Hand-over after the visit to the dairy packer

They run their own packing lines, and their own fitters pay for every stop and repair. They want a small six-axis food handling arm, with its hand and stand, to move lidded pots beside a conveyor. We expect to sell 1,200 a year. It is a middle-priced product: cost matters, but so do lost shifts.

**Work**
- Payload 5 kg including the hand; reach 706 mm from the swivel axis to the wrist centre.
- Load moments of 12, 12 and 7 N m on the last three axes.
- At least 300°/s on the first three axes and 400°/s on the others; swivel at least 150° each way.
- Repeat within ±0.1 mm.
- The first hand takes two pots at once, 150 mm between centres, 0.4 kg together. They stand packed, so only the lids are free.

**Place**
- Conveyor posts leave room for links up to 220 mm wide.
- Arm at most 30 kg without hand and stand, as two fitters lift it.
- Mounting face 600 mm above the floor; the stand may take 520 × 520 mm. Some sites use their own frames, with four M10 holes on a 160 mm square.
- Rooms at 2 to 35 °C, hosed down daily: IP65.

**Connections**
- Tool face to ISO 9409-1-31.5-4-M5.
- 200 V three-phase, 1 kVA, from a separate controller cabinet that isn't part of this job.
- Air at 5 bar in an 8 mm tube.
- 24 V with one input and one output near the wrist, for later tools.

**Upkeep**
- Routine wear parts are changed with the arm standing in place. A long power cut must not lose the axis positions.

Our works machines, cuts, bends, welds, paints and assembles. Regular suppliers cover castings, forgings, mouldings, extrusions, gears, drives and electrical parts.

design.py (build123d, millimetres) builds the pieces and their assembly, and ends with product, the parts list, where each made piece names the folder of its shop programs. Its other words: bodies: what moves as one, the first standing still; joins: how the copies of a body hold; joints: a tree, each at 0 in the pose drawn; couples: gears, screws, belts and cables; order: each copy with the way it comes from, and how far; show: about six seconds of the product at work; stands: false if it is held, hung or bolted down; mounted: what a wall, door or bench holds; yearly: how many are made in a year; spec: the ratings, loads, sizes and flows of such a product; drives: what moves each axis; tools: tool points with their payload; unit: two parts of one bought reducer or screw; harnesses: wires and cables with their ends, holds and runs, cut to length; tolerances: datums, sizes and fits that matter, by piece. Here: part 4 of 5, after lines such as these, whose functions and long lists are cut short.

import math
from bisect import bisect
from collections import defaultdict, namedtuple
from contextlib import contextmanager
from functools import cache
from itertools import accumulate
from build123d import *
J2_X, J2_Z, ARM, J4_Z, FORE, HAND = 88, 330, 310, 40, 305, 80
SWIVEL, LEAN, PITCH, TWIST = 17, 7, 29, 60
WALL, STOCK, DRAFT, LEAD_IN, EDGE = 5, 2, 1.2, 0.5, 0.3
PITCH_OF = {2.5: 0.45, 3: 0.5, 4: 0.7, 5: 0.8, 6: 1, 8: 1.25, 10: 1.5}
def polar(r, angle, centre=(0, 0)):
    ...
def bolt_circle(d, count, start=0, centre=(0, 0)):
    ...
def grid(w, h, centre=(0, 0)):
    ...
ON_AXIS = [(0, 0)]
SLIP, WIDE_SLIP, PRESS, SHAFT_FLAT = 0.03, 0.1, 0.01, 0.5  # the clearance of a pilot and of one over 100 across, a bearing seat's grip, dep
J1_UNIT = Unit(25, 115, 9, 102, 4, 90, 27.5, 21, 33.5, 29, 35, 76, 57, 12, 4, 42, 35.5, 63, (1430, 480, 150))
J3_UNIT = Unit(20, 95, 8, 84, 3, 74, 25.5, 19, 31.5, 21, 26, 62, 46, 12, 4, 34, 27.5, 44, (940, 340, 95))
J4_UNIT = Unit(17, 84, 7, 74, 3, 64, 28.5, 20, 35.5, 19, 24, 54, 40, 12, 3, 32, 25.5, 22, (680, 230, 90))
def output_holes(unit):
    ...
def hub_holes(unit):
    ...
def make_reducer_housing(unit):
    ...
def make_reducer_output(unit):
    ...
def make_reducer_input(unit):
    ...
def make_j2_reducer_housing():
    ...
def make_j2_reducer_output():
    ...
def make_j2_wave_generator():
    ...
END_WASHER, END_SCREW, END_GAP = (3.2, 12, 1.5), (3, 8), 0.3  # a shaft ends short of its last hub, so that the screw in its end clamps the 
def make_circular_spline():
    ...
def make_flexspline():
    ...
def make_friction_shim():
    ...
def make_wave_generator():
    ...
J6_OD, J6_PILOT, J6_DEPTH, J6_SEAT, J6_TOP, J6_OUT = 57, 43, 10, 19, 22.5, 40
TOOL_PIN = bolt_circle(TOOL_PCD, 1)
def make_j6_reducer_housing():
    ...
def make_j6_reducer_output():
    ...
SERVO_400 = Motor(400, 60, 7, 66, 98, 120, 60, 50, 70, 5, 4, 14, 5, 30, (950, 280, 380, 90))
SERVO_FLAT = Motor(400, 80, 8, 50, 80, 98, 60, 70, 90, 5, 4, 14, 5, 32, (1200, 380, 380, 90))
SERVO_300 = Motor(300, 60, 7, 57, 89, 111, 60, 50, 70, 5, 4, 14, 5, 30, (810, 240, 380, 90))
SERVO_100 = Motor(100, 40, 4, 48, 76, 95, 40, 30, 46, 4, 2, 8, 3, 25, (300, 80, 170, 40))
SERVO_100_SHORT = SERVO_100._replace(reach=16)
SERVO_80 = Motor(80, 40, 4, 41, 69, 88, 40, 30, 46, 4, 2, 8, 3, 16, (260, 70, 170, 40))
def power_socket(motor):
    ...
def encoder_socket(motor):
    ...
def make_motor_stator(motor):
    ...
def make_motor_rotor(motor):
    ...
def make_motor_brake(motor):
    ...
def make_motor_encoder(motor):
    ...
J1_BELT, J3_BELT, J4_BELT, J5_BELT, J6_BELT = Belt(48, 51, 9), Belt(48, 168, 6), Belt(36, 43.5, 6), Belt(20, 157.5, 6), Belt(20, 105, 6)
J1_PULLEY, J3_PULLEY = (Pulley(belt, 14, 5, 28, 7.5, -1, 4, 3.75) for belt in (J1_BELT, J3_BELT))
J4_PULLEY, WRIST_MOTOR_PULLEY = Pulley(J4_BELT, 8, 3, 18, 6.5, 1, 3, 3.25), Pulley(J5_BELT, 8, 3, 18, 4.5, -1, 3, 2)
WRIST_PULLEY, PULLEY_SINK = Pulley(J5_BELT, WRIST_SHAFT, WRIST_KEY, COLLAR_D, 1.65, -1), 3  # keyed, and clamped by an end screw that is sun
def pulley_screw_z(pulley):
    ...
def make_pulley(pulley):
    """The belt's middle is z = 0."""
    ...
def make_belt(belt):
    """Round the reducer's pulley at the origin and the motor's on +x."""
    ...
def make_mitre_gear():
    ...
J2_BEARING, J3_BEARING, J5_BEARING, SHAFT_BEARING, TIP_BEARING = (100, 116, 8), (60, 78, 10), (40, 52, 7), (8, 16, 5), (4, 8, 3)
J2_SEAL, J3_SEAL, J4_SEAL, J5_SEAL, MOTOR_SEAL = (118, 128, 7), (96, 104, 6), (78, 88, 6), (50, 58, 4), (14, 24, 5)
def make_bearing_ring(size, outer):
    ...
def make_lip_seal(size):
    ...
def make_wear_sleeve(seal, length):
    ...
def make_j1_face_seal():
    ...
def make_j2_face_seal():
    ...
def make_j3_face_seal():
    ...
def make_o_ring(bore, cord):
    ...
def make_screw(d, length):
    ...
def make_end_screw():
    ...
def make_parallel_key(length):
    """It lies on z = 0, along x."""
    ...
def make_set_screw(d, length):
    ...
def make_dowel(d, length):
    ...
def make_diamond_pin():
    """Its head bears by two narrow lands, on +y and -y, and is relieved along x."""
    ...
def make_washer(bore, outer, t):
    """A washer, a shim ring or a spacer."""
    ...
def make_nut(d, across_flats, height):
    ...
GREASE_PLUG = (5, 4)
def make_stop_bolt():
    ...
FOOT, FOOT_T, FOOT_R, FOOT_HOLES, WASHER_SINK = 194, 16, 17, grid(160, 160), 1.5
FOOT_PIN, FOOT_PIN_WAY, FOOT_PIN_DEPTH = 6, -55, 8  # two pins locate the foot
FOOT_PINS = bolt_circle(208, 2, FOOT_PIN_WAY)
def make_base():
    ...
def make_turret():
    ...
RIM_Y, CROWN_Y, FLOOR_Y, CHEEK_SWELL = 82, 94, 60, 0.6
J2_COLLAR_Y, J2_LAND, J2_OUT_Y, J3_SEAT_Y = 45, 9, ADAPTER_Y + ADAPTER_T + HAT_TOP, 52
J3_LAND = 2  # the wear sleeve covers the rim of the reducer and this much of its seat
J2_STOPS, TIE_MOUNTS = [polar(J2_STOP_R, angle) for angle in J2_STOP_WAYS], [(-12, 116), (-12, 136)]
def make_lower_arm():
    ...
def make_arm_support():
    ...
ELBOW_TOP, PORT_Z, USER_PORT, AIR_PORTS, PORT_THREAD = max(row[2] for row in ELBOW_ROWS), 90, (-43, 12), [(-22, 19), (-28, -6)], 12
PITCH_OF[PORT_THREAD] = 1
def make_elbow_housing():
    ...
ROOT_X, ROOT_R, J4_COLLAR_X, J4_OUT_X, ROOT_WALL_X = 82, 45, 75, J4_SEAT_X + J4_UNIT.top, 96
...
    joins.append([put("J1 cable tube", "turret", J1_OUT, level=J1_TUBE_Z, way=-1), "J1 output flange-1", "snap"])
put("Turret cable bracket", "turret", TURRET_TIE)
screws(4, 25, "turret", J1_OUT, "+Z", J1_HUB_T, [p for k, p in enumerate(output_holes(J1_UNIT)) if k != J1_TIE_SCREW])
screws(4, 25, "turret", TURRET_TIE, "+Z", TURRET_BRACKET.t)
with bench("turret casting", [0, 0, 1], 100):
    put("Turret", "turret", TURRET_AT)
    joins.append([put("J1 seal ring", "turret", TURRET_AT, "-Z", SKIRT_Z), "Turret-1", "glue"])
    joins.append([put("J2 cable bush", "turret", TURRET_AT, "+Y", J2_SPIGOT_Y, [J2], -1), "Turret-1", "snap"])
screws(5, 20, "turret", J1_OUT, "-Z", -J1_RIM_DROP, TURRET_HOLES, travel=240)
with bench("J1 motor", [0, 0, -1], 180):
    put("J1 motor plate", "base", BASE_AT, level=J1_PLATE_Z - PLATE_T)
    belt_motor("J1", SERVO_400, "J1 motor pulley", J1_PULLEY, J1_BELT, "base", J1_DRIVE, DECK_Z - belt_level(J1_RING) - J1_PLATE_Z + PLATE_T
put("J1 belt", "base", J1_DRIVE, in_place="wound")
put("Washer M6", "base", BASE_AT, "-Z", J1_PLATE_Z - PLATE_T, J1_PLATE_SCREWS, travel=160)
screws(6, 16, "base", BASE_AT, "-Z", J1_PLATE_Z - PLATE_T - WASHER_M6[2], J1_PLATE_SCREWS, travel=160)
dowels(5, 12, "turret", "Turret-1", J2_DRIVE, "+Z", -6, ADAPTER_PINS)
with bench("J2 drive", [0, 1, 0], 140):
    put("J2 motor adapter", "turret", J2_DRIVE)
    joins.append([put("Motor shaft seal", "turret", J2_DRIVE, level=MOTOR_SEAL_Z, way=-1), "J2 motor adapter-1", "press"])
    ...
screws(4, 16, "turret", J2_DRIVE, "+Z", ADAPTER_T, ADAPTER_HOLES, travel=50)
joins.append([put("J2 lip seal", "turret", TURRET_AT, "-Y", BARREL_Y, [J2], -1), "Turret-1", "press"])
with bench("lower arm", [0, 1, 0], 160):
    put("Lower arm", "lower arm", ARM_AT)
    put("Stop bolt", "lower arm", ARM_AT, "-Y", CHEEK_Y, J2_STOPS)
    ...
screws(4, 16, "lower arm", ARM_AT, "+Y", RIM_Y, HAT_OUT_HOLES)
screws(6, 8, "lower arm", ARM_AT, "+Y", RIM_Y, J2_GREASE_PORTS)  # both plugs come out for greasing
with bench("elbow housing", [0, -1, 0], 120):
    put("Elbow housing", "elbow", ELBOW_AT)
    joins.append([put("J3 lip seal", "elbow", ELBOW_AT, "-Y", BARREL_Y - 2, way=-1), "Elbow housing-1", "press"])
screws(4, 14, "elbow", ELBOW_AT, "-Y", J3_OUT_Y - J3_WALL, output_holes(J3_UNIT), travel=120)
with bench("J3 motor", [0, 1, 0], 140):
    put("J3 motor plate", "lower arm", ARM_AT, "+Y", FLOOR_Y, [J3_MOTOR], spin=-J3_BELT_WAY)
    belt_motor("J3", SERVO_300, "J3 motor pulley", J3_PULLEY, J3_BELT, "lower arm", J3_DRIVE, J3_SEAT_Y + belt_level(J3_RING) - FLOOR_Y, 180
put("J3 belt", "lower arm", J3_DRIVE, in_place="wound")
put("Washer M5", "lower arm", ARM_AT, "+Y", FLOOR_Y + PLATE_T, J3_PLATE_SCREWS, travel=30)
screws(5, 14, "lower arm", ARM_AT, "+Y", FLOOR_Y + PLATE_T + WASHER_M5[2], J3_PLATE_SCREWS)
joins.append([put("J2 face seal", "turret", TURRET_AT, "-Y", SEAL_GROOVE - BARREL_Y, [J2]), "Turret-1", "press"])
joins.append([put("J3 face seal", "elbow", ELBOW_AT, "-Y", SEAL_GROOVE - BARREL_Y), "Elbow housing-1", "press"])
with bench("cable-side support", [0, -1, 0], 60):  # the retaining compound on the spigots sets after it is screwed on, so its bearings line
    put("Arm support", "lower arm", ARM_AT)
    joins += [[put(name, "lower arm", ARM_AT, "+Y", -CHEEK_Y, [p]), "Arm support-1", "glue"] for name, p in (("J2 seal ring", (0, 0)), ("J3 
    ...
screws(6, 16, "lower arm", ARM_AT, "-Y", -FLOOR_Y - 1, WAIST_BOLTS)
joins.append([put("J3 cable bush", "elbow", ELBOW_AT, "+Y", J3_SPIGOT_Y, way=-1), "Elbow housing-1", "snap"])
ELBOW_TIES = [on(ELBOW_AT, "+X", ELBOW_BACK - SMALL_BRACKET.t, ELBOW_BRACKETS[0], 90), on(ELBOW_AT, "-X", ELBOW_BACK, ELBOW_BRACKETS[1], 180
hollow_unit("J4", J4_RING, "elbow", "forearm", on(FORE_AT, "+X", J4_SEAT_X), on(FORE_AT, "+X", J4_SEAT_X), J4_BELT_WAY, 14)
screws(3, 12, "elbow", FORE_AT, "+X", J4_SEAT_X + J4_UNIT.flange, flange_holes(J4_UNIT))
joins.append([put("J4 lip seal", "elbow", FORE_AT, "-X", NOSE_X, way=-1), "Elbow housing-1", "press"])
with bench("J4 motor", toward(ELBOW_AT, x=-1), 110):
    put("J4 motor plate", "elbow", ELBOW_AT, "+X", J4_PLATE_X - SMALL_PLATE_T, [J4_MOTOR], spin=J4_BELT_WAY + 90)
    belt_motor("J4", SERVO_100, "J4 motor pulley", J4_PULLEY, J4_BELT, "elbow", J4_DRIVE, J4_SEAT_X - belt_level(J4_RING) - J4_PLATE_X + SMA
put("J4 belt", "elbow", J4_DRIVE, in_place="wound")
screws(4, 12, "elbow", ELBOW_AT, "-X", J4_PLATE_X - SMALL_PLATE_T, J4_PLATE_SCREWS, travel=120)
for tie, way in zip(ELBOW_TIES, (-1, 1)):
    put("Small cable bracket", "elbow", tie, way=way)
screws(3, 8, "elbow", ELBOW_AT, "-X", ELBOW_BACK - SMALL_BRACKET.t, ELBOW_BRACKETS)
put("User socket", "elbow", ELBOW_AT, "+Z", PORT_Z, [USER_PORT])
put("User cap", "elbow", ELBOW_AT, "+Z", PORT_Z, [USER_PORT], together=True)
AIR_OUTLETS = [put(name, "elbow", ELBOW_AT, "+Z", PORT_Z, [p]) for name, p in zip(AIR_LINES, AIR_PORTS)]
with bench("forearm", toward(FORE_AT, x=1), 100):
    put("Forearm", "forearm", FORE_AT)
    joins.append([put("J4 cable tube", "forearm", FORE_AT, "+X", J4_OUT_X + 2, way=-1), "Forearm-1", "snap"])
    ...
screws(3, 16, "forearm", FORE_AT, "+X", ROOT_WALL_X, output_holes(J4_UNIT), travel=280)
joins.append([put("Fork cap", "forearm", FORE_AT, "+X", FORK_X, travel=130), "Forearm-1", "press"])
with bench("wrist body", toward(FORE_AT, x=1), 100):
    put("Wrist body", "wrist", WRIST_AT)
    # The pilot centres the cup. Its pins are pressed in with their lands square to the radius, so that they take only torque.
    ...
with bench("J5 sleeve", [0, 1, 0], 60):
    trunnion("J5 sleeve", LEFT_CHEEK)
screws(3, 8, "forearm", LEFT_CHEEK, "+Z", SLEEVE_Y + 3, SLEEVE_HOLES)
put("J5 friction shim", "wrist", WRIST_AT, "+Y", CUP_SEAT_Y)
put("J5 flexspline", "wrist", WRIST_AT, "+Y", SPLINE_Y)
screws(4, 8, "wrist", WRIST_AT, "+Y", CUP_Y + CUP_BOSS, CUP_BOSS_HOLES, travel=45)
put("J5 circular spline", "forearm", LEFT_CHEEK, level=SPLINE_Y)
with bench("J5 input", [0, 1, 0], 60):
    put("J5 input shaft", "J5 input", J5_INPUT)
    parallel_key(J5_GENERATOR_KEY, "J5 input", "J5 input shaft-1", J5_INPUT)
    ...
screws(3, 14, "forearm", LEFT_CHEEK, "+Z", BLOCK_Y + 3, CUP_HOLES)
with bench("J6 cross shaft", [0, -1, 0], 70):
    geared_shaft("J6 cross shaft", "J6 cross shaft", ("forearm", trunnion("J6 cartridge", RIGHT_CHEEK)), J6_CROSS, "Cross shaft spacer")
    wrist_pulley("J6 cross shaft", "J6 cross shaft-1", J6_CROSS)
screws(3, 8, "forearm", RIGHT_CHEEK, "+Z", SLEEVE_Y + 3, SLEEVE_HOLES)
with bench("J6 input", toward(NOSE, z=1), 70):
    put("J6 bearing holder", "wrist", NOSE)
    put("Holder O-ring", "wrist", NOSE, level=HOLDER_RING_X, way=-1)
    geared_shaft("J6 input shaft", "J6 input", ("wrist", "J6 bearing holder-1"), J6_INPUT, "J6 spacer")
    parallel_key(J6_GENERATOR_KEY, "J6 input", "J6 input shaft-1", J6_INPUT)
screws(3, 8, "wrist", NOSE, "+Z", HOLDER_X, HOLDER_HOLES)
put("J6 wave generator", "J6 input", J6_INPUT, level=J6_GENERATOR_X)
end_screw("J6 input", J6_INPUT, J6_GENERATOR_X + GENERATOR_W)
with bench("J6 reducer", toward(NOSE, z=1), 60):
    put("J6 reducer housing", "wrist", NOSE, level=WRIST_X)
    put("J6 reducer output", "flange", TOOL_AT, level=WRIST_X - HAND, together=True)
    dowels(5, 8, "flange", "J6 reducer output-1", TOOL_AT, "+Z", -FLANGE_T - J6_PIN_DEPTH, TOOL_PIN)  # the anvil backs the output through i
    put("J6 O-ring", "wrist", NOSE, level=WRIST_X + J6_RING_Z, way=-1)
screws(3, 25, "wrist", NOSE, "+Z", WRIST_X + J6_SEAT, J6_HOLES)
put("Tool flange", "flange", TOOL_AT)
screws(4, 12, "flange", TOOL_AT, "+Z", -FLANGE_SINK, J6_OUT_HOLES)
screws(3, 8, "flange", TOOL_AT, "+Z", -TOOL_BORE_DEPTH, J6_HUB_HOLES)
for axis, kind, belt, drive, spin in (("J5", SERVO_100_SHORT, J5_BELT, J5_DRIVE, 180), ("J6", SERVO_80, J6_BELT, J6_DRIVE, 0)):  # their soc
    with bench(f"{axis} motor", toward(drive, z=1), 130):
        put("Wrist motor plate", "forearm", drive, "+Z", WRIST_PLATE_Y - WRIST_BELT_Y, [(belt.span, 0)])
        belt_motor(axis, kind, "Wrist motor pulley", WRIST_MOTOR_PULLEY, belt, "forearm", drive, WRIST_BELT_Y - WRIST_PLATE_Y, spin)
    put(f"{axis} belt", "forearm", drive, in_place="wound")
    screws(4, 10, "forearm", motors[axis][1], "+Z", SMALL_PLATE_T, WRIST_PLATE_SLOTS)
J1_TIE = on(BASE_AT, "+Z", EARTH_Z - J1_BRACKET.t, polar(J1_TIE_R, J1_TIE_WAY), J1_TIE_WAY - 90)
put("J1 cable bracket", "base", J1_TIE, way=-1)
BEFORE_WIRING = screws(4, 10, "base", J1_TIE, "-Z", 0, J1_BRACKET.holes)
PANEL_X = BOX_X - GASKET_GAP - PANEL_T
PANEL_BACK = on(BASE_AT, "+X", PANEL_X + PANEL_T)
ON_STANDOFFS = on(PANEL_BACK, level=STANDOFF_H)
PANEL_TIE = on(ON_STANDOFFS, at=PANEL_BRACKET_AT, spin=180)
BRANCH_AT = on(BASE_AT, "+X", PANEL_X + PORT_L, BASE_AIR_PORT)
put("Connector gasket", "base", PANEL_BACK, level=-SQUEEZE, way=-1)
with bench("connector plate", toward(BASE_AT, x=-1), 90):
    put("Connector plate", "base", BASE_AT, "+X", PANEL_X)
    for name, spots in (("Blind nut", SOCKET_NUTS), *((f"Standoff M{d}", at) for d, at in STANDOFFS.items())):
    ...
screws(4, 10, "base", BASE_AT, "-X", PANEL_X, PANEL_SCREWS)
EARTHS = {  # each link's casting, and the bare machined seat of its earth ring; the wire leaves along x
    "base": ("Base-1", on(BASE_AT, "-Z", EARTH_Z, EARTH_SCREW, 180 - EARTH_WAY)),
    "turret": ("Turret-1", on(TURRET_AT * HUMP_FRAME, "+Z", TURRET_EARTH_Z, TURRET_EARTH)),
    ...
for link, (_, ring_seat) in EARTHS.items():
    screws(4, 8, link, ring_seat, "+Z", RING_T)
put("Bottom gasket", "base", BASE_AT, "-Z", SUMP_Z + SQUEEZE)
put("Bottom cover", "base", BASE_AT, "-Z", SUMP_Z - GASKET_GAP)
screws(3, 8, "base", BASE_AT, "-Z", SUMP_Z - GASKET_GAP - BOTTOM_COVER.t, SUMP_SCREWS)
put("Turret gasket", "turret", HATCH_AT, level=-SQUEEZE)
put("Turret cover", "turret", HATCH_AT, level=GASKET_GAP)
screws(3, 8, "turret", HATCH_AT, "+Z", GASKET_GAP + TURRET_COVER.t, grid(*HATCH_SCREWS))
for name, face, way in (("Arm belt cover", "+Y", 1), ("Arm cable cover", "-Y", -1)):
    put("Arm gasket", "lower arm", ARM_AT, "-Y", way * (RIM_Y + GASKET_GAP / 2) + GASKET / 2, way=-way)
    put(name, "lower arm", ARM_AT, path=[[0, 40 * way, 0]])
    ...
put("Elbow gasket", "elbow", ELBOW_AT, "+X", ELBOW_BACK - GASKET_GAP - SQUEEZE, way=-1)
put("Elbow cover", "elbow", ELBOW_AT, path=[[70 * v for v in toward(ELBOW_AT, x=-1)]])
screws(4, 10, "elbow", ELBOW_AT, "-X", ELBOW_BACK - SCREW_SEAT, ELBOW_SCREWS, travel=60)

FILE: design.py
# ---------------------------------------------------------------- pedestal (TIG welded) and hand
with bench("pedestal", [0, 0, -1], 50):
    put("Pedestal foot", "base", FLOOR)
    put("Pedestal leg", "base", FLOOR, "+Z", STAND_FOOT_T, grid(LEG_PITCH, LEG_PITCH))
    put("Pedestal top", "base", FLOOR, level=STAND_H - STAND_TOP_T)
    *PANEL_SIDES, DOOR_SIDE = [on(on(FLOOR, spin=90 * k), "+X", (LEG_PITCH + LEG) / 2 - PANEL_SINK, (0, STAND_FOOT_T + LEG_L / 2)) for k in range(4)]
    for panel_side in PANEL_SIDES:
        put("Pedestal panel", "base", panel_side)
    put("Pedestal strip", "base", DOOR_SIDE, level=-STRIP_T, at=DOOR_STRIPS)
    for k, beside in enumerate((("strip-1", "panel-1"), ("panel-1", "panel-2"), ("panel-2", "panel-3"), ("panel-3", "strip-2")), 1):
        joins += [[f"Pedestal leg-{k}", f"Pedestal {mate}", "weld"] for mate in ("foot-1", "top-1", *beside)]
    put("Pedestal door", "base", DOOR_SIDE)
    screws(4, 8, "base", DOOR_SIDE, "+Z", STAND_DOOR.t, DOOR_SCREWS)
    dowels(FOOT_PIN, 16, "base", "Pedestal top-1", BASE_AT, "+Z", -10, FOOT_PINS)
for p in FOOT_HOLES:
    past_the_arm = [[0, 0, 40], [0, math.copysign(200, p[1]), 0]]
    put("Washer M10", "base", BASE_AT, "+Z", FOOT_T - WASHER_SINK, [p], path=past_the_arm)
    screws(10, 30, "base", BASE_AT, "+Z", FOOT_T - WASHER_SINK + 2, [p], path=past_the_arm)
UNION_AT = on(TOOL_AT, spin=-TWIST)
with bench("rotary union", toward(TOOL_AT, z=1), 40):
    put("Rotary union rotor", "flange", TOOL_AT)
    put("Rotary union ring", "wrist", UNION_AT, together=True)
    for face, level in (("-Z", HAND_PIN_DEPTH), ("+Z", UNION_L - HAND_PIN_DEPTH)):
        dowels(5, 12, "flange", "Rotary union rotor-1", TOOL_AT, face, level, TOOL_PIN)
put("Set screw M4x6", "wrist", UNION_AT, "+X", J6_OD / 2 + 6, [(0, UNION_SCREW_Z)], travel=25)

with bench("hand plate", toward(TOOL_AT, z=1), 40):
    put("Hand plate", "flange", TOOL_AT, level=UNION_L)
    put("Hand post", "flange", TOOL_AT, "+Z", UNION_L + HAND_PLATE_T, POSTS)
    screws(5, 16, "flange", TOOL_AT, "-Z", UNION_L, POSTS)
screws(5, 45, "flange", TOOL_AT, "+Z", UNION_L + HAND_PLATE_T, TOOL_HOLES)
with bench("cross bar", toward(TOOL_AT, z=1), 40):
    put("Cross bar", "flange", TOOL_AT, level=BAR_Z)
    for p in STEMS:
        put("Suction stem", "flange", TOOL_AT, "+Z", BAR_Z + BAR_T, [p])
        put("Nut M10", "flange", TOOL_AT, "-Z", BAR_Z, [p])
        put("Vacuum ejector", "flange", TOOL_AT, "-Z", EJECTOR_Z, [p])
        put("Cup nipple", "flange", TOOL_AT, "+Z", BAR_Z + BAR_T + STEM_L, [p])
        put("Suction cup", "flange", TOOL_AT, "+Z", BAR_Z + BAR_T + STEM_L, [p], together=True)
screws(5, 16, "flange", TOOL_AT, "+Z", BAR_Z + BAR_T, POSTS)


# ================================================================ wiring
# The controller stands in a cabinet of its own and is left out. It holds the breaker and a fuse for each rail, and feeds the connector plate with:
#   200 V three-phase: one servo amplifier for each motor (J1, J2: 2.8 A, peak 8.5; J3: 2 A, peak 6; J4, J5: 0.9 A, peak 2.9; J6: 0.8 A, peak 2.6), power cable
#   24 V, 2 A: one brake output for each motor (0.3 A), power cable; the brakes close when it drops
#   5 V, 1 A: six encoders (0.15 A each), encoder cable; each has a screened twisted pair to its amplifier, whose screen has a contact of its own in every plug
#   24 V, 0.5 A: four spare lines to the socket on the elbow, user cable
#   air at 5 bar from one valve in the cabinet: a branch behind the inlet feeds both lines, so the two cups grip and let go together
# Each amplifier's current is limited to its reducer's peak torque. The controller brakes each axis to rest within its range; the stop bolts catch an axis that is jogged past it.
# The stop buttons and the guard switch open the amplifiers' supply and the brake outputs, on two channels.
# 3.6 V, 0.2 mA from the battery in the base keeps the encoders counting, through the battery board, whose diodes and resistor stop charging and hold a short to 36 mA.
# All leads of the connector plate have slack: it comes 70 mm off the standing robot, still plugged, for a change of battery.
# The power connector's earth contact (43) earths its own shell and the base; each link that holds a motor has an earth wire of its own (37 to 40) beside that motor's earth core.
# The covers are bonded by their screws, whose seats are masked from the paint.
PHASES = {"J1": ("AWG20", 2.8), "J2": ("AWG20", 2.8), "J3": ("AWG24", 2), "J4": ("AWG26", 0.9), "J5": ("AWG26", 0.9), "J6": ("AWG26", 0.8)}
USER_CORES = [("+24V", "AWG28", "brown", 0.1), ("OUT", "AWG28", "white", 0.1), ("0V", "AWG28", "blue", 0.1), ("IN", "AWG28", "black", 0.1)]
BACKUP_CORES, BOND = [("BAT", "AWG26", "violet", 0.001), ("GND", "AWG26", "brown", 0.001)], [("PE", "AWG18", "green-yellow", 0)]
MOTOR_PINS, SIGNAL_PINS, ENCODER_PINS = 6, 5, 7
CABLE_Y, J3_PAIR_Z = -FLOOR_Y - TIE_MOUNT_H - 8, 196
looms = defaultdict(lambda: {"ends": {}, "wires": [], "cables": []})


def end(copy, by, frame, at, out, row=None, **more):
    return {"on": copy, "by": by, "at": point(frame, *at), "out": toward(frame, *out), **({"row": toward(frame, *row)} if row else {}), **more}


def tie_on(copy, frame, bracket, bundle, **more):
    return {"tie": copy, "at": point(frame, bracket.reach + bundle / 2, 0, bracket.height - NOTCH_DROP), "along": toward(frame, z=1), **more}


def connect(loom, start, finish, cores):
    """start and finish: an end, and the number of its pins that come before these."""
    looms[loom]["wires"] += [[net, *(f"{name}.{before + pin}" for name, before in (start, finish)), f"{size} PTFE 600 V flex {colour}", load]
                             for pin, (net, size, colour, load) in enumerate(cores, 1)]


def connect_motor(loom, axis, start, finish):
    gauge, amps = PHASES[axis]
    cores = [("U", gauge, "red", amps), ("V", gauge, "white", amps), ("W", gauge, "blue", amps), ("PE", gauge, "green-yellow", 0), ("BK+", "AWG26", "orange", 0.3), ("BK-", "AWG26", "black", 0.3)]
    connect(loom, start, finish, [(f"{axis} {net}", *rest) for net, *rest in cores])


def connect_encoder(loom, axis, start, finish, backup=None):
    connect(loom, start, finish, [(f"{axis} 5V", "AWG26", "red", 0.15), (f"{axis} 0V", "AWG26", "black", 0.15)])
    data = [[f"{axis} {net}", str(start[1] + pin), str(finish[1] + pin), colour, 0.01] for pin, (net, colour) in enumerate((("D+", "yellow"), ("D-", "grey"), ("screen", "screen")), 3)]
    section, d = (0.05, 1.6) if loom == "Wrist" else (0.14, 2.2)  # thin-walled FEP with a served screen; the finer pair bears the twist of J4
    looms[loom]["cables"].append({"kind": f"1x2x{section} screened robot cable", "d": d, "from": start[0], "to": finish[0], "cores": data})
    connect(loom, backup or (start[0], start[1] + SIGNAL_PINS), (finish[0], finish[1] + SIGNAL_PINS), BACKUP_CORES)


def plug_pair(loom, name, by, link, frame, at, out, row, after=BEFORE_WIRING):
    """Where a lead meets the arm's harness; the lead leaves along out."""
    for this, other, way in ((loom, "Arm", 1), ("Arm", loom, -1)):
        looms[this]["ends"][name] = {"by": by, "body": link, "at": point(frame, *at), "out": toward(frame, *(way * v for v in out)), "row": toward(frame, *row),
                                     "mates": f"{other}.{name}", "after": after, "fitted_in_place": True}


# The J2 and J3 motors and the base's user socket take their leads on the bench, and are plugged under the turret's cover, the cable cover and the connector plate.
# The wrist's harness parts in the elbow, and the main inserts unscrew whole, so that a new J4 or J1 belt passes over the plugs.
plug_pair("J2P lead", "J2P pair", "Micro-Fit 2x3", "turret", TURRET_AT, (-14, -23, 272), (1, 0, 0), (0, 0, 1))
plug_pair("J2E lead", "J2E pair", "PicoBlade 7", "turret", TURRET_AT, (-20, -24, 254), (1, 0, 0), (0, 0, 1))
plug_pair("J3P lead", "J3P pair", "Micro-Fit 2x3", "lower arm", ARM_AT, (12, -83, J3_PAIR_Z), (0, 0, -1), (1, 0, 0))
plug_pair("J3E lead", "J3E pair", "PicoBlade 7", "lower arm", ARM_AT, (20, -74, J3_PAIR_Z), (0, 0, -1), (1, 0, 0))
plug_pair("User lead", "user pair", "PicoBlade 4", "base", BASE_AT, (-73, *BASE_USER_PORT), (-1, 0, 0), (0, 1, 0), "@connector plate")
plug_pair("Wrist", "wrist power", "Micro-Fit 2x7", "elbow", ELBOW_AT, (-74, -35, 38), (0, 0, 1), (1, 0, 0))
plug_pair("Wrist", "wrist signal", "PicoBlade 14", "elbow", ELBOW_AT, (-78, -27, 44), (0, 0, 1), (1, 0, 0))
BEHIND_PAIRS = {  # for power and for signal: the harness that reaches the motor, its plug pair, and the pins that come before the motor's
    **{axis: ((f"{axis}P lead", f"{axis}P pair", 0), (f"{axis}E lead", f"{axis}E pair", 0)) for axis in ("J2", "J3")},
    **{axis: (("Wrist", "wrist power", MOTOR_PINS * k), ("Wrist", "wrist signal", ENCODER_PINS * k)) for k, axis in enumerate(("J5", "J6"))},
}
for k, axis in enumerate(PHASES):
    kind, frame = motors[axis]
    power, signal, backup = ("power", MOTOR_PINS * k), ("signal", SIGNAL_PINS * k), ("backup", 2 * k)
    power_loom = signal_loom = "Arm"
    if axis in BEHIND_PAIRS:
        (power_loom, *power_pair), (signal_loom, *signal_pair) = BEHIND_PAIRS[axis]
        connect_motor("Arm", axis, power, power_pair)
        connect_encoder("Arm", axis, signal, signal_pair, backup)
        power, signal, backup = power_pair, signal_pair, None
    connect_motor(power_loom, axis, power, (f"{axis}P", 0))
    connect_encoder(signal_loom, axis, signal, (f"{axis}E", 0), backup)
    for loom, name, copy, by, at in ((power_loom, "P", "brake", "Micro-Fit 2x3", power_socket(kind)), (signal_loom, "E", "encoder", "JST GH 7", encoder_socket(kind))):
        looms[loom]["ends"][axis + name] = end(f"{axis} {copy}-1", by, frame, at, (1, 0, 0), (0, 0, 1), fitted_in_place=True, keyed="lead length and label")
for link, pin in zip(EARTHS, (43, 37, 38, 39, 40)):
    (copy, ring_seat), loom, start = EARTHS[link], "Arm", ("power", pin - 1)
    if link == "forearm":
        loom, start = "Wrist", ("wrist power", 2 * MOTOR_PINS)
        connect("Arm", ("power", pin - 1), start, BOND)
    connect(loom, start, (f"{link} earth", 0), BOND)
    looms[loom]["ends"][f"{link} earth"] = end(copy, "ring M4", ring_seat, (0, 0, 0), (1, 0, 0), (0, 0, 1))
connect("User lead", ("user in", 0), ("user pair", 0), USER_CORES)
connect("Arm", ("user pair", 0), ("user out", 0), USER_CORES)
looms["User lead"]["ends"]["user in"] = end("User socket-2", "solder", BASE_AT, (PANEL_X + PORT_L, *BASE_USER_PORT), (1, 0, 0), (0, 1, 0), pitch=2)
looms["Arm"]["ends"].update({
    **{name: end(f"Main socket-{k}", "heavy-duty", BASE_AT, (PANEL_X - SOCKET_FLANGE, *p), (1, 0, 0), (0, 0, 1), drawn=f"Socket insert-{k}", amps=10, keyed="coding pins")
       for k, (name, p) in enumerate(zip(("power", "signal"), MAIN_SOCKETS), 1)},
    "backup": {"board": "Battery board-1", "ref": "J3"},
    "user out": end("User socket-1", "solder", ELBOW_AT, (*USER_PORT, PORT_Z - PORT_L), (0, 0, -1), (0, 1, 0), pitch=2),
    **{f"air in {k}": end("Air branch-1", "fitting", BRANCH_AT, (*p, BRANCH_L), (0, 0, 1)) for k, p in enumerate(bolt_circle(BRANCH_PITCH, 2), 1)},
    **{f"air out {k}": end(AIR_OUTLETS[k - 1], "fitting", ELBOW_AT, (*AIR_PORTS[k - 1], PORT_Z - PORT_L), (0, 0, -1)) for k in (1, 2)},
})
looms["Arm"]["cables"] += [{"kind": "blue PU hose", "d": 4, "from": f"air in {k}", "to": f"air out {k}"} for k in (1, 2)]


def via(frame, *points):
    return [point(frame, *p) for p in points]


def braided(*run):
    """A braided sleeve, for the runs that bend. Over J1, J3 and J4 the wires lie loose and greased, so that each twists by itself."""
    return {"via": list(run), "cover": "braid"}


def harness(name, after, *runs, **more):
    return {"name": name, "after": after, **looms[name], "runs": list(runs), **more}


ARM_HARNESS = harness(
    "Arm", BEFORE_WIRING,
    braided("power", 248, *via(BASE_AT, (-85, -34, 60), (-62, -34, 84), (-64, 6, 108), (-54, 46, 140), (-34, 64, 150)), "base"),
    braided("signal", 235, *via(BASE_AT, (-85, 22, 52), (-62, 14, 62), (-68, 30, 104), (-54, 50, 146), (-32, 66, 150)), "base"),
    braided("backup", 188, *via(BASE_AT, (-72, 16, 140), (-48, 22, 150), (-32, 52, 162)), "base"),
    braided("ports", 235, *via(BASE_AT, (-84, -22, 118), (-76, -4, 90), (-54, 18, 112), (-36, 40, 146), (-26, 60, 150)), "base"),
    *[[name, length, *via(BASE_AT, (-33, -32, 149)), "ports"] for name, length in (("user pair", 92), ("air in 1", 98), ("air in 2", 100))],
    ["base", 190, *via(BASE_AT, (-40, 46, 80), (-44, -10, 36)), "base earth"],
    braided("base", 205, *via(BASE_AT, (-42, 40, 86), (-40, -10, 66), (-14, -32, 58)), "J1P"),
    braided("base", 218, *via(BASE_AT, (-42, 40, 82), (-40, -10, 56), (-14, -32, 42)), "J1E"),
    ["base", 392, *via(BASE_AT, (-23, 70, 58), (-11, 35, 21), (0, 0, 58), (0, 0, 140), (0, 0, 225)), "turret"],
    ["turret", 100, *via(TURRET_AT, (-18, 0, 284), (-44, -14, 266)), "J2P pair"], ["turret", 110, *via(TURRET_AT, (-18, 4, 280), (-42, -6, 254)), "J2E pair"],
    ["turret", 48, "turret earth"],
    braided("turret", 360, *via(TURRET_AT, (22, -2, 290), (68, -14, 281), (82, -55, 292)), *via(ARM_AT, (-15, -79, -5), (-25, -78, 60)), "arm low"),
    ["arm low", 20, "arm high"],
    ["arm low", 50, "lower arm earth"],
    ["arm high", 122, *via(ARM_AT, (-2, -83, 226)), "J3P pair"], ["arm high", 132, *via(ARM_AT, (4, -72, 230)), "J3E pair"],
    ["arm high", 279, *via(ARM_AT, (-24, -80, 240), (-24, -82, ARM - 16)), *via(ELBOW_AT, (-4, -58, 10)), "elbow in"],  # it enters behind the axis, and winds round it
    ["elbow in", 48, "wrist power"], ["elbow in", 65, "wrist signal"],
    ["elbow in", 120, *via(ELBOW_AT, (-72, -14, 24), (-62, 20, 24)), "J4P"], ["elbow in", 112, *via(ELBOW_AT, (-72, -14, 24), (-70, 12, 24)), "J4E"],
    ["elbow in", 95, *via(ELBOW_AT, (-66, -14, 24)), "elbow earth"],
    ["elbow in", 140, *via(ELBOW_AT, (-70, -18, 30), (-54, -2, 60)), "user out"],
    ["elbow in", 150, *via(ELBOW_AT, (-70, -18, 30), (-50, -4, 58)), "air out 1"],
    ["elbow in", 140, *via(ELBOW_AT, (-68, -19, 28), (-48, -16, 52)), "air out 2"],
    holds={  # the bundle has a wrap of cloth tape under each tie, which is not drawn
        "base": tie_on("J1 cable bracket-1", J1_TIE, J1_BRACKET, J1_BUNDLE + 2 * TIE_WRAP),
        "ports": tie_on("Base cable bracket-1", PANEL_TIE, PANEL_BRACKET, 8.4, after="@connector plate"),
        "turret": tie_on("Turret cable bracket-1", TURRET_TIE, TURRET_BRACKET, J1_BUNDLE),
        **{name: {"tie": f"Tie mount-{k}", "at": point(ARM_AT, x, CABLE_Y, z + 5.5), "along": toward(ARM_AT, z=1)} for k, (name, (x, z)) in enumerate(zip(("arm low", "arm high"), TIE_MOUNTS), 1)},
        "elbow in": tie_on("Small cable bracket-1", ELBOW_TIES[0], SMALL_BRACKET, 11 + 2 * TIE_WRAP),
    })
WRIST_HARNESS = harness(
    "Wrist", BEFORE_WIRING,
    ["wrist power", 85, *via(ELBOW_AT, (-82, -26, 62), (-92, -10, 48)), "elbow out"], ["wrist signal", 85, *via(ELBOW_AT, (-80, -18, 62), (-92, -6, 50)), "elbow out"],
    ["elbow out", 280, *via(FORE_AT, (20, 0, 0), (96, 0, 0), (120, 6, 14), (148, 15, 31)), "forearm"],
    ["forearm", 138, *via(FORE_AT, (207, 3, 31), (188, -8, 30), (174, -4, 0), (175, -6, -22)), "J5P"],
    ["forearm", 148, *via(FORE_AT, (208, 1, 32), (188, -12, 31), (174, -16, 0), (172, -24, -20)), "J5E"],
    ["forearm", 138, *via(FORE_AT, (207, 3, 31), (188, -8, 30), (174, -2, 0), (173, 0, -22)), "J6P"],
    ["forearm", 148, *via(FORE_AT, (208, 3, 32), (188, -8, 31), (174, 6, 0), (176, 16, -20)), "J6E"],
    ["forearm", 75, *via(FORE_AT, (205, 22, 24), (186, 30, 26)), "forearm earth"],
    holds={"elbow out": tie_on("Small cable bracket-2", ELBOW_TIES[1], SMALL_BRACKET, 7),
           "forearm": {"tie": "Tie mount-3", "at": point(FORE_AT, FORE_TIE[0] + 5.5, FORE_TIE_Y + TIE_MOUNT_H + 3.5, FORE_TIE[1]), "along": toward(FORE_AT, x=1)}})
LEADS = [
    harness("J2P lead", "J2 wave generator-1", ["J2P pair", 90, *via(TURRET_AT, (35, -25, 282)), "J2P"]),
    harness("J2E lead", "J2 wave generator-1", ["J2E pair", 120, *via(TURRET_AT, (30, -28, 266), (52, -38, 295)), "J2E"]),
    harness("J3P lead", "J3 motor pulley-1", ["J3P pair", 104, *via(ARM_AT, (13, -62, 158), (17, -25, 164)), "J3P"]),
    harness("J3E lead", "J3 motor pulley-1", ["J3E pair", 84, *via(ARM_AT, (19, -58, 160), (20, -38, 158)), "J3E"]),
    harness("User lead", "Port nut-1", ["user in", 31, "user pair"]),
]
BATTERY_HARNESS = {
    "name": "Battery", "after": "Battery board-1",
    "ends": {"cell": end("Battery-1", "lead", on(ON_STANDOFFS, at=BATTERY_AT), (26, 0, 11), (1, 0, 0), (0, 1, 0), pitch=2), "board": {"board": "Battery board-1", "ref": "J1"}},
    "runs": [["cell", 80, point(PANEL_BACK, 46, 135, 30), "board"]],
    "wires": [["CELL1", "cell.1", "board.1", "AWG26 red", 0.001], ["GND", "cell.2", "board.2", "AWG26 black", 0.001]],
}


def single(name, kind, d, start, finish, length, *way, **more):
    return {"name": name, "ends": {"a": start, "b": finish}, "runs": [["a", length, *way, "b"]], "cables": [{"kind": kind, "d": d, "from": "a", "to": "b", **more}]}


def outer_hose(k, kind, length, *way):
    name, size = list(AIR_LINES.items())[k - 1]
    return single(f"Outer hose {k}", kind, size.tube, end(AIR_OUTLETS[k - 1], "fitting", places[name][0] * outlet_mouth(size), (0, 0, 0), (0, 0, 1)),
                  end("Rotary union ring-1", "fitting", on(UNION_AT, spin=UNION_INLETS[k - 1]), (UNION_INLET_R, 0, UNION_INLET_Z), (1, 0, 0)), length, *(point(ELBOW_AT, *p) for p in way))


def hand_hose(k):
    way = 2 * k - 3
    return single(f"Hand hose {k}", "grey PU hose", 4, end("Rotary union rotor-1", "fitting", TOOL_AT, (way * UNION_OUTLET_R, 0, UNION_OUTLET_Z), (way, 0, 0)),
                  end(f"Vacuum ejector-{k}", "fitting", TOOL_AT, (*STEMS[k - 1], EJECTOR_Z - EJECTOR_H), (0, 0, -1)), 56)


def supply(name, kind, d, copy, by, at, height, hang, length, drawn=None, **more):
    """A line that drops from the connector plate to the floor, hang behind the J1 axis, and goes on to the controller."""
    y, z = at
    return single(name, kind, d, end(copy, by, BASE_AT, (PANEL_X - height, y, z), (-1, 0, 0), **({"drawn": drawn} if drawn else {})),
                  {"by": "open", "at": point(FLOOR, -hang - 130, y, d / 2), "out": toward(FLOOR, x=1)}, length,
                  point(BASE_AT, 30 - hang, y, z - 35), point(BASE_AT, -hang, y, z - 150), point(FLOOR, -hang, y, 140), **more)


HARNESSES = [
    ARM_HARNESS, WRIST_HARNESS, *LEADS, BATTERY_HARNESS, hand_hose(1), hand_hose(2),
    outer_hose(1, "blue PU hose", 668, (72, 0, 170), (165, 5, 172), (255, 25, 140), (350, 62, 95), (415, 68, 45)),
    outer_hose(2, "white PU hose", 672, (28, -10, 175), (72, -18, 205), (157, -38, 187), (235, -55, 168), (345, -75, 115), (415, -68, 50)),
    supply("Power", "black motor power cable", 16, "Main socket-1", "heavy-duty", MAIN_SOCKETS[0], GLAND_H, 315, 790, "Main plug-1", amps=2.8),
    supply("Encoders", "black encoder cable", 14, "Main socket-2", "heavy-duty", MAIN_SOCKETS[1], GLAND_H, 305, 780, "Main plug-2", amps=0.15),
    supply("User", "white sensor cable", 6.5, "User socket-2", "M12 8", BASE_USER_PORT, USER_PLUG_H, 315, 920, "User plug-1", amps=0.1),
    supply("Air", "blue PU hose", SUPPLY_TUBE, "Air inlet-1", "fitting", BASE_AIR_PORT, AIR_INLET_H, 335, 975),
]

if __name__ == "__main__":
    assembly = Compound(children=[
        *[place * make_base() for place in places["Base"]],  # Base
        *[place * make_turret() for place in places["Turret"]],  # Turret
        *[place * make_lower_arm() for place in places["Lower arm"]],  # Lower arm
        *[place * make_arm_support() for place in places["Arm support"]],  # Arm support
        *[place * make_elbow_housing() for place in places["Elbow housing"]],  # Elbow housing
        *[place * make_forearm() for place in places["Forearm"]],  # Forearm
        *[place * make_wrist_body() for place in places["Wrist body"]],  # Wrist body
        *[place * make_arm_belt_cover() for place in places["Arm belt cover"]],  # Arm belt cover
        *[place * make_arm_cable_cover() for place in places["Arm cable cover"]],  # Arm cable cover
        *[place * make_forearm_cover() for place in places["Forearm cover"]],  # Forearm cover
        *[place * make_elbow_cover() for place in places["Elbow cover"]],  # Elbow cover
        *[place * make_arm_gasket() for place in places["Arm gasket"]],  # Arm gasket
        *[place * make_forearm_gasket() for place in places["Forearm gasket"]],  # Forearm gasket
        *[place * make_elbow_gasket() for place in places["Elbow gasket"]],  # Elbow gasket
        *[place * make_turret_gasket() for place in places["Turret gasket"]],  # Turret gasket
        *[place * make_bottom_gasket() for place in places["Bottom gasket"]],  # Bottom gasket
        *[place * make_connector_gasket() for place in places["Connector gasket"]],  # Connector gasket
        *[place * make_j1_output_flange() for place in places["J1 output flange"]],  # J1 output flange
        *[place * make_j2_motor_adapter() for place in places["J2 motor adapter"]],  # J2 motor adapter
        *[place * make_j1_reducer_pulley() for place in places["J1 reducer pulley"]],  # J1 reducer pulley
        *[place * make_j3_reducer_pulley() for place in places["J3 reducer pulley"]],  # J3 reducer pulley
        *[place * make_j4_reducer_pulley() for place in places["J4 reducer pulley"]],  # J4 reducer pulley
        *[place * make_j5_bearing_block() for place in places["J5 bearing block"]],  # J5 bearing block
        *[place * make_j6_cartridge() for place in places["J6 cartridge"]],  # J6 cartridge
        *[place * make_j6_bearing_holder() for place in places["J6 bearing holder"]],  # J6 bearing holder
        *[place * make_hand_plate() for place in places["Hand plate"]],  # Hand plate
        *[place * make_cross_bar() for place in places["Cross bar"]],  # Cross bar
        *[place * make_hand_post() for place in places["Hand post"]],  # Hand post
        *[place * make_suction_stem() for place in places["Suction stem"]],  # Suction stem
        *[place * make_j1_cable_tube() for place in places["J1 cable tube"]],  # J1 cable tube

        *[place * make_j4_cable_tube() for place in places["J4 cable tube"]],  # J4 cable tube
        *[place * make_j2_cable_bush() for place in places["J2 cable bush"]],  # J2 cable bush
        *[place * make_j3_cable_bush() for place in places["J3 cable bush"]],  # J3 cable bush
        *[place * make_j5_input_shaft() for place in places["J5 input shaft"]],  # J5 input shaft
        *[place * make_j6_cross_shaft() for place in places["J6 cross shaft"]],  # J6 cross shaft
        *[place * make_j6_input_shaft() for place in places["J6 input shaft"]],  # J6 input shaft
        *[place * make_j1_motor_plate() for place in places["J1 motor plate"]],  # J1 motor plate
        *[place * make_j3_motor_plate() for place in places["J3 motor plate"]],  # J3 motor plate
        *[place * make_j4_motor_plate() for place in places["J4 motor plate"]],  # J4 motor plate
        *[place * make_wrist_motor_plate() for place in places["Wrist motor plate"]],  # Wrist motor plate
        *[place * make_connector_plate() for place in places["Connector plate"]],  # Connector plate
        *[place * make_j5_sleeve() for place in places["J5 sleeve"]],  # J5 sleeve
        *[place * make_tool_flange() for place in places["Tool flange"]],  # Tool flange
        *[place * make_turret_cover() for place in places["Turret cover"]],  # Turret cover
        *[place * make_bottom_cover() for place in places["Bottom cover"]],  # Bottom cover
        *[place * make_small_cable_bracket() for place in places["Small cable bracket"]],  # Small cable bracket
        *[place * make_turret_cable_bracket() for place in places["Turret cable bracket"]],  # Turret cable bracket
        *[place * make_base_cable_bracket() for place in places["Base cable bracket"]],  # Base cable bracket
        *[place * make_j1_cable_bracket() for place in places["J1 cable bracket"]],  # J1 cable bracket
        *[place * make_j1_seal_ring() for place in places["J1 seal ring"]],  # J1 seal ring
        *[place * make_j2_seal_ring() for place in places["J2 seal ring"]],  # J2 seal ring
        *[place * make_j3_seal_ring() for place in places["J3 seal ring"]],  # J3 seal ring
        *[place * make_pedestal_top() for place in places["Pedestal top"]],  # Pedestal top
        *[place * make_pedestal_foot() for place in places["Pedestal foot"]],  # Pedestal foot
        *[place * make_pedestal_panel() for place in places["Pedestal panel"]],  # Pedestal panel
        *[place * make_pedestal_strip() for place in places["Pedestal strip"]],  # Pedestal strip
        *[place * make_pedestal_door() for place in places["Pedestal door"]],  # Pedestal door
        *[place * make_pedestal_leg() for place in places["Pedestal leg"]],  # Pedestal leg
        *[place * make_battery_board() for place in places["Battery board"]],  # Battery board
        *[place * make_motor_stator(SERVO_400) for place in places["J1 motor stator"]],  # J1 motor stator
        *[place * make_motor_rotor(SERVO_400) for place in places["J1 motor rotor"]],  # J1 motor rotor
        *[place * make_motor_brake(SERVO_400) for place in places["J1 brake"]],  # J1 brake
        *[place * make_motor_encoder(SERVO_400) for place in places["J1 encoder"]],  # J1 encoder
        *[place * make_motor_stator(SERVO_FLAT) for place in places["J2 motor stator"]],  # J2 motor stator
        *[place * make_motor_rotor(SERVO_FLAT) for place in places["J2 motor rotor"]],  # J2 motor rotor
        *[place * make_motor_brake(SERVO_FLAT) for place in places["J2 brake"]],  # J2 brake
        *[place * make_motor_encoder(SERVO_FLAT) for place in places["J2 encoder"]],  # J2 encoder
        *[place * make_motor_stator(SERVO_300) for place in places["J3 motor stator"]],  # J3 motor stator
        *[place * make_motor_rotor(SERVO_300) for place in places["J3 motor rotor"]],  # J3 motor rotor
        *[place * make_motor_brake(SERVO_300) for place in places["J3 brake"]],  # J3 brake
        *[place * make_motor_encoder(SERVO_300) for place in places["J3 encoder"]],  # J3 encoder
        *[place * make_motor_stator(SERVO_100) for place in places["J4 motor stator"]],  # J4 motor stator
        *[place * make_motor_rotor(SERVO_100) for place in places["J4 motor rotor"]],  # J4 motor rotor
        *[place * make_motor_brake(SERVO_100) for place in places["J4 brake"]],  # J4 brake
        *[place * make_motor_encoder(SERVO_100) for place in places["J4 encoder"]],  # J4 encoder
        *[place * make_motor_stator(SERVO_100_SHORT) for place in places["J5 motor stator"]],  # J5 motor stator
        *[place * make_motor_rotor(SERVO_100_SHORT) for place in places["J5 motor rotor"]],  # J5 motor rotor
        *[place * make_motor_brake(SERVO_100_SHORT) for place in places["J5 brake"]],  # J5 brake
        *[place * make_motor_encoder(SERVO_100_SHORT) for place in places["J5 encoder"]],  # J5 encoder
        *[place * make_motor_stator(SERVO_80) for place in places["J6 motor stator"]],  # J6 motor stator
        *[place * make_motor_rotor(SERVO_80) for place in places["J6 motor rotor"]],  # J6 motor rotor
        *[place * make_motor_brake(SERVO_80) for place in places["J6 brake"]],  # J6 brake
        *[place * make_motor_encoder(SERVO_80) for place in places["J6 encoder"]],  # J6 encoder
        *[place * make_reducer_housing(J1_UNIT) for place in places["J1 reducer housing"]],  # J1 reducer housing
        *[place * make_reducer_output(J1_UNIT) for place in places["J1 reducer output"]],  # J1 reducer output
        *[place * make_reducer_input(J1_UNIT) for place in places["J1 reducer input"]],  # J1 reducer input
        *[place * make_pulley(J1_PULLEY) for place in places["J1 motor pulley"]],  # J1 motor pulley
        *[place * make_reducer_housing(J3_UNIT) for place in places["J3 reducer housing"]],  # J3 reducer housing
        *[place * make_reducer_output(J3_UNIT) for place in places["J3 reducer output"]],  # J3 reducer output
        *[place * make_reducer_input(J3_UNIT) for place in places["J3 reducer input"]],  # J3 reducer input
        *[place * make_pulley(J3_PULLEY) for place in places["J3 motor pulley"]],  # J3 motor pulley
        *[place * make_reducer_housing(J4_UNIT) for place in places["J4 reducer housing"]],  # J4 reducer housing
        *[place * make_reducer_output(J4_UNIT) for place in places["J4 reducer output"]],  # J4 reducer output
        *[place * make_reducer_input(J4_UNIT) for place in places["J4 reducer input"]],  # J4 reducer input
        *[place * make_pulley(J4_PULLEY) for place in places["J4 motor pulley"]],  # J4 motor pulley
        *[place * make_j2_reducer_housing() for place in places["J2 reducer housing"]],  # J2 reducer housing
        *[place * make_j2_reducer_output() for place in places["J2 reducer output"]],  # J2 reducer output
        *[place * make_j2_wave_generator() for place in places["J2 wave generator"]],  # J2 wave generator
        *[place * make_j6_reducer_housing() for place in places["J6 reducer housing"]],  # J6 reducer housing
        *[place * make_j6_reducer_output() for place in places["J6 reducer output"]],  # J6 reducer output
        *[place * make_mitre_gear() for place in places["Mitre gear"]],  # Mitre gear
        *[place * make_main_socket() for place in places["Main socket"]],  # Main socket
        *[place * make_socket_insert() for place in places["Socket insert"]],  # Socket insert
        *[place * make_main_plug() for place in places["Main plug"]],  # Main plug
        *[place * make_user_socket() for place in places["User socket"]],  # User socket
        *[place * make_air_inlet() for place in places["Air inlet"]],  # Air inlet
        *[place * make_air_outlet(AIR_LINES["Small air outlet"]) for place in places["Small air outlet"]],  # Small air outlet
        *[place * make_air_outlet(AIR_LINES["Large air outlet"]) for place in places["Large air outlet"]],  # Large air outlet
        *[place * make_rotary_union_rotor() for place in places["Rotary union rotor"]],  # Rotary union rotor
        *[place * make_rotary_union_ring() for place in places["Rotary union ring"]],  # Rotary union ring
        *[place * make_cup_nipple() for place in places["Cup nipple"]],  # Cup nipple
        *[place * make_suction_cup() for place in places["Suction cup"]],  # Suction cup
        *[place * make_vacuum_ejector() for place in places["Vacuum ejector"]],  # Vacuum ejector
        *[place * make_battery() for place in places["Battery"]],  # Battery
        *[place * make_blind_nut() for place in places["Blind nut"]],  # Blind nut
        *[place * make_air_branch() for place in places["Air branch"]],  # Air branch
        *[place * make_port_plug() for place in places["Port plug"]],  # Port plug
        *[place * make_stop_bolt() for place in places["Stop bolt"]],  # Stop bolt
        *[place * make_tie_mount() for place in places["Tie mount"]],  # Tie mount
        *[place * make_fork_cap() for place in places["Fork cap"]],  # Fork cap
        *[place * make_circular_spline() for place in places["J5 circular spline"]],  # J5 circular spline
        *[place * make_flexspline() for place in places["J5 flexspline"]],  # J5 flexspline
        *[place * make_wave_generator() for place in places["J5 wave generator"]],  # J5 wave generator
        *[place * make_wave_generator() for place in places["J6 wave generator"]],  # J6 wave generator
        *[place * make_pulley(WRIST_MOTOR_PULLEY) for place in places["Wrist motor pulley"]],  # Wrist motor pulley
        *[place * make_pulley(WRIST_PULLEY) for place in places["Wrist pulley"]],  # Wrist pulley
        *[place * make_belt(J1_BELT) for place in places["J1 belt"]],  # J1 belt
        *[place * make_belt(J3_BELT) for place in places["J3 belt"]],  # J3 belt
        *[place * make_belt(J4_BELT) for place in places["J4 belt"]],  # J4 belt
        *[place * make_belt(J5_BELT) for place in places["J5 belt"]],  # J5 belt
        *[place * make_belt(J6_BELT) for place in places["J6 belt"]],  # J6 belt
        *[place * make_bearing_ring(J2_BEARING, True) for place in places["J2 support bearing outer ring"]],  # J2 support bearing outer ring
        *[place * make_bearing_ring(J2_BEARING, False) for place in places["J2 support bearing inner ring"]],  # J2 support bearing inner ring
        *[place * make_bearing_ring(J3_BEARING, True) for place in places["J3 support bearing outer ring"]],  # J3 support bearing outer ring
        *[place * make_bearing_ring(J3_BEARING, False) for place in places["J3 support bearing inner ring"]],  # J3 support bearing inner ring
        *[place * make_bearing_ring(J5_BEARING, True) for place in places["J5 bearing outer ring"]],  # J5 bearing outer ring
        *[place * make_bearing_ring(J5_BEARING, False) for place in places["J5 bearing inner ring"]],  # J5 bearing inner ring
        *[place * make_bearing_ring(SHAFT_BEARING, True) for place in places["Shaft bearing outer ring"]],  # Shaft bearing outer ring
        *[place * make_bearing_ring(SHAFT_BEARING, False) for place in places["Shaft bearing inner ring"]],  # Shaft bearing inner ring
        *[place * make_bearing_ring(TIP_BEARING, True) for place in places["Tip bearing outer ring"]],  # Tip bearing outer ring
        *[place * make_bearing_ring(TIP_BEARING, False) for place in places["Tip bearing inner ring"]],  # Tip bearing inner ring
        *[place * make_lip_seal(J2_SEAL) for place in places["J2 lip seal"]],  # J2 lip seal
        *[place * make_lip_seal(J3_SEAL) for place in places["J3 lip seal"]],  # J3 lip seal
        *[place * make_lip_seal(J4_SEAL) for place in places["J4 lip seal"]],  # J4 lip seal
        *[place * make_user_plug() for place in places["User plug"]],  # User plug
        *[place * make_user_cap() for place in places["User cap"]],  # User cap
        *[place * make_lip_seal(MOTOR_SEAL) for place in places["Motor shaft seal"]],  # Motor shaft seal
        *[place * make_lip_seal(J5_SEAL) for place in places["J5 lip seal"]],  # J5 lip seal
        *[place * make_j1_face_seal() for place in places["J1 face seal"]],  # J1 face seal
        *[place * make_j2_face_seal() for place in places["J2 face seal"]],  # J2 face seal
        *[place * make_j3_face_seal() for place in places["J3 face seal"]],  # J3 face seal
        *[place * make_wear_sleeve(J2_SEAL, J2_LAND) for place in places["J2 wear sleeve"]],  # J2 wear sleeve
        *[place * make_wear_sleeve(J3_SEAL, J3_UNIT.flange + J3_LAND) for place in places["J3 wear sleeve"]],  # J3 wear sleeve
        *[place * make_wear_sleeve(J4_SEAL, ROOT_X - J4_COLLAR_X) for place in places["J4 wear sleeve"]],  # J4 wear sleeve
        *[place * make_wear_sleeve(J5_SEAL, J5_LAND) for place in places["J5 wear sleeve"]],  # J5 wear sleeve
        *[place * make_washer(J5_SHIM[0] + WIDE_SLIP, *J5_SHIM[1:]) for place in places["J5 shim"]],  # J5 shim
        *[place * make_washer(GEAR_SHIM[0] + SLIP, *GEAR_SHIM[1:]) for place in places["Gear shim"]],  # Gear shim
        *[place * make_spacer("J5 spacer") for place in places["J5 spacer"]],  # J5 spacer
        *[place * make_spacer("Cross shaft spacer") for place in places["Cross shaft spacer"]],  # Cross shaft spacer
        *[place * make_spacer("J6 spacer") for place in places["J6 spacer"]],  # J6 spacer
        *[place * make_parallel_key(6) for place in places["Parallel key 2x6"]],  # Parallel key 2x6
        *[place * make_parallel_key(8) for place in places["Parallel key 2x8"]],  # Parallel key 2x8
        *[place * make_washer(*END_WASHER) for place in places["End washer"]],  # End washer
        *[place * make_end_screw() for place in places["End screw"]],  # End screw
        *[place * make_set_screw(*GREASE_PLUG) for place in places["Grease plug"]],  # Grease plug
        *[place * make_o_ring(63, 1.5) for place in places["J2 O-ring"]],  # J2 O-ring
        *[place * make_o_ring(40, 1.5) for place in places["J6 O-ring"]],  # J6 O-ring
        *[place * make_o_ring(19, 1.5) for place in places["Holder O-ring"]],  # Holder O-ring
        *[place * make_standoff(3) for place in places["Standoff M3"]],  # Standoff M3
        *[place * make_standoff(4) for place in places["Standoff M4"]],  # Standoff M4
        *[place * make_nut(PORT_THREAD, *PORT_NUT) for place in places["Port nut"]],  # Port nut
        *[place * make_nut(10, 16, 8.4) for place in places["Nut M10"]],  # Nut M10
        *[place * make_dowel(3, 8) for place in places["Dowel 3x8"]],  # Dowel 3x8
        *[place * make_diamond_pin() for place in places["Diamond pin"]],  # Diamond pin
        *[place * make_friction_shim() for place in places["J5 friction shim"]],  # J5 friction shim
        *[place * make_dowel(5, 8) for place in places["Dowel 5x8"]],  # Dowel 5x8
        *[place * make_dowel(5, 12) for place in places["Dowel 5x12"]],  # Dowel 5x12
        *[place * make_dowel(6, 16) for place in places["Dowel 6x16"]],  # Dowel 6x16
        *[place * make_washer(*WASHER_M5) for place in places["Washer M5"]],  # Washer M5
        *[place * make_washer(*WASHER_M6) for place in places["Washer M6"]],  # Washer M6
        *[place * make_washer(10.5, 20, 2) for place in places["Washer M10"]],  # Washer M10
        *[place * make_screw(3, 6) for place in places["Screw M3x6"]],  # Screw M3x6
        *[place * make_screw(3, 8) for place in places["Screw M3x8"]],  # Screw M3x8
        *[place * make_screw(3, 12) for place in places["Screw M3x12"]],  # Screw M3x12
        *[place * make_screw(3, 14) for place in places["Screw M3x14"]],  # Screw M3x14
        *[place * make_screw(3, 16) for place in places["Screw M3x16"]],  # Screw M3x16
        *[place * make_screw(3, 25) for place in places["Screw M3x25"]],  # Screw M3x25
        *[place * make_screw(4, 8) for place in places["Screw M4x8"]],  # Screw M4x8
        *[place * make_screw(4, 10) for place in places["Screw M4x10"]],  # Screw M4x10
        *[place * make_screw(4, 12) for place in places["Screw M4x12"]],  # Screw M4x12
        *[place * make_screw(4, 14) for place in places["Screw M4x14"]],  # Screw M4x14
        *[place * make_screw(4, 16) for place in places["Screw M4x16"]],  # Screw M4x16
        *[place * make_screw(4, 25) for place in places["Screw M4x25"]],  # Screw M4x25
        *[place * make_screw(5, 6) for place in places["Screw M5x6"]],  # Screw M5x6
        *[place * make_screw(5, 12) for place in places["Screw M5x12"]],  # Screw M5x12
        *[place * make_screw(5, 14) for place in places["Screw M5x14"]],  # Screw M5x14
        *[place * make_screw(5, 16) for place in places["Screw M5x16"]],  # Screw M5x16
        *[place * make_screw(5, 20) for place in places["Screw M5x20"]],  # Screw M5x20
        *[place * make_screw(5, 45) for place in places["Screw M5x45"]],  # Screw M5x45
        *[place * make_screw(6, 8) for place in places["Screw M6x8"]],  # Screw M6x8
        *[place * make_screw(6, 16) for place in places["Screw M6x16"]],  # Screw M6x16
        *[place * make_screw(10, 30) for place in places["Screw M10x30"]],  # Screw M10x30
        *[place * make_set_screw(3, 3) for place in places["Set screw M3x3"]],  # Set screw M3x3
        *[place * make_set_screw(3, 4) for place in places["Set screw M3x4"]],  # Set screw M3x4
        *[place * make_set_screw(4, 5) for place in places["Set screw M4x5"]],  # Set screw M4x5
        *[place * make_set_screw(4, 6) for place in places["Set screw M4x6"]],  # Set screw M4x6
    ])

# ================================================================ the product
BLUE = "#1f74f0 paint"
OUTSIDE_SCREWS = ("M3x8", "M4x8", "M4x10", "M4x12", "M5x6", "M5x16", "M5x45", "M10x30")
RATIO = {"J1": 80, "J2": 100, "J3": 80, "J4": 80, "J5": 80, "J6": 50}


def made(material, finish, *names):
    return {name: {"folder": name.lower().replace(" ", "_"), "material": material, "finish": finish} for name in names}


def bought(name, material, finish, grams, threads=(), **more):
    return {"bought": name, "material": material, "finish": finish, "grams": grams, **({"threads": threads} if threads else {}), **more}


def threads(d, points, start, end, male=False):
    return [{"male": male, "d": d, "pitch": PITCH_OF[d], "from": [*p, start], "to": [*p, end]} for p in points]


def side_threads(d, z, start, end, ways=(0, 90)):
    return [{"male": False, "d": d, "pitch": PITCH_OF[d], "from": [*polar(start, way), z], "to": [*polar(end, way), z]} for way in ways]


def servo(axis, kind):
    name = f"AC servo motor {kind.watts} W 200 V, {kind.square} square, {kind.watts / 314:.2f} N m, 6000 rpm, keyed shaft {kind.shaft} x {kind.reach}{' (shortened to order)' * (kind.reach < SERVO_100.reach)}, with 24 V spring brake and absolute encoder"
    end_thread = threads(5, ON_AXIS, kind.reach, kind.reach - 12) if kind is SERVO_FLAT else ()
    return {f"{axis} motor stator": bought(name, "electrical steel", "black paint", kind.grams[0]), f"{axis} motor rotor": bought(name, "steel", "bright steel", kind.grams[1], end_thread),
            f"{axis} brake": bought(name, "steel", "dark grey paint", kind.grams[2]), f"{axis} encoder": bought(name, "PBT", "#a02020 plastic", kind.grams[3])}


def hollow_reducer(axis, unit):
    name = f"strain wave reducer with crossed roller bearing, hollow size {unit.size}, {'high torque, ' * (unit is J3_UNIT)}{RATIO[axis]} to 1, {unit.rated} N m, bore {unit.bore}, food-grade grease"
    return {f"{axis} reducer housing": bought(name, "alloy steel", "grey steel", unit.grams[0]),
            f"{axis} reducer output": bought(name, "bearing steel", "bright steel", unit.grams[1], threads(unit.out_screw, output_holes(unit), unit.top, unit.top - 2 * unit.out_screw)),
            f"{axis} reducer input": bought(name, "alloy steel", "bright steel", unit.grams[2], threads(3, hub_holes(unit), -unit.low, 5.5 - unit.low))}


def timing_pulley(pulley, grams):
    hub = "two set screws in its hub" if pulley.screw else "counterbored for an end screw"
    return bought(f"timing pulley HTD 3M, {pulley.belt.teeth} teeth, {pulley.belt.width} mm belt, bore {pulley.bore} with keyway, flanged, {hub}", "aluminium 6061", "aluminium", grams,
                  side_threads(pulley.screw, pulley_screw_z(pulley), pulley.bore / 2, pulley.hub / 2) if pulley.screw else ())


def ball_bearing(name, size, grams, kind=None):
    kind = kind or "sealed stainless thin section ball bearing {} x {} x {}".format(*size)
    return {f"{name} {ring_name} ring": bought(kind, "bearing steel", "bright steel", grams * share) for ring_name, share in (("outer", 0.7), ("inner", 0.3))}


def lip_seal(size, grams):
    return bought("rotary lip seal {} x {} x {}, nitrile".format(*size), "rubber NBR", "black rubber", grams)


def shoulder_bands(name):
    return [{"at": [SHAFT_SEAT / 2 - EDGE, 0, z], "place": SHOULDER_BAND} for z in (NEAR_SHOULDER, FAR_SHOULDERS[name])]

def hinge(name, fixed, moving, frame, limits=None, posed=0):
    return {"name": name, "type": "hinge", "on": fixed, "moves": moving, "at": point(frame), "axis": toward(frame, z=1), **({"range": [v - posed for v in limits]} if limits else {})}


TRUNNION_FIT = {"at": [TRUNNION[0][0] / 2, 0, J5_BEARING_Y + J5_BEARING[2] / 2], "size": "h7"}
J2_REDUCER = "strain wave reducer with crossed roller bearing, short silk-hat size 25, high torque, 100 to 1, 87 N m at 2000 rpm, 140 N m allowed mean, 204 N m peak, food-grade grease"
J5_REDUCER = "strain wave reducer, cup set size 14, high torque, 80 to 1, 10 N m at 2000 rpm, 14 N m allowed mean, 30 N m peak, input bore 8 with keyway, food-grade grease"
J6_REDUCER = "strain wave reducer with crossed roller bearing, slim size 14, high torque, 50 to 1, 7 N m, input bore 8 with keyway, plated against rust, food-grade grease"
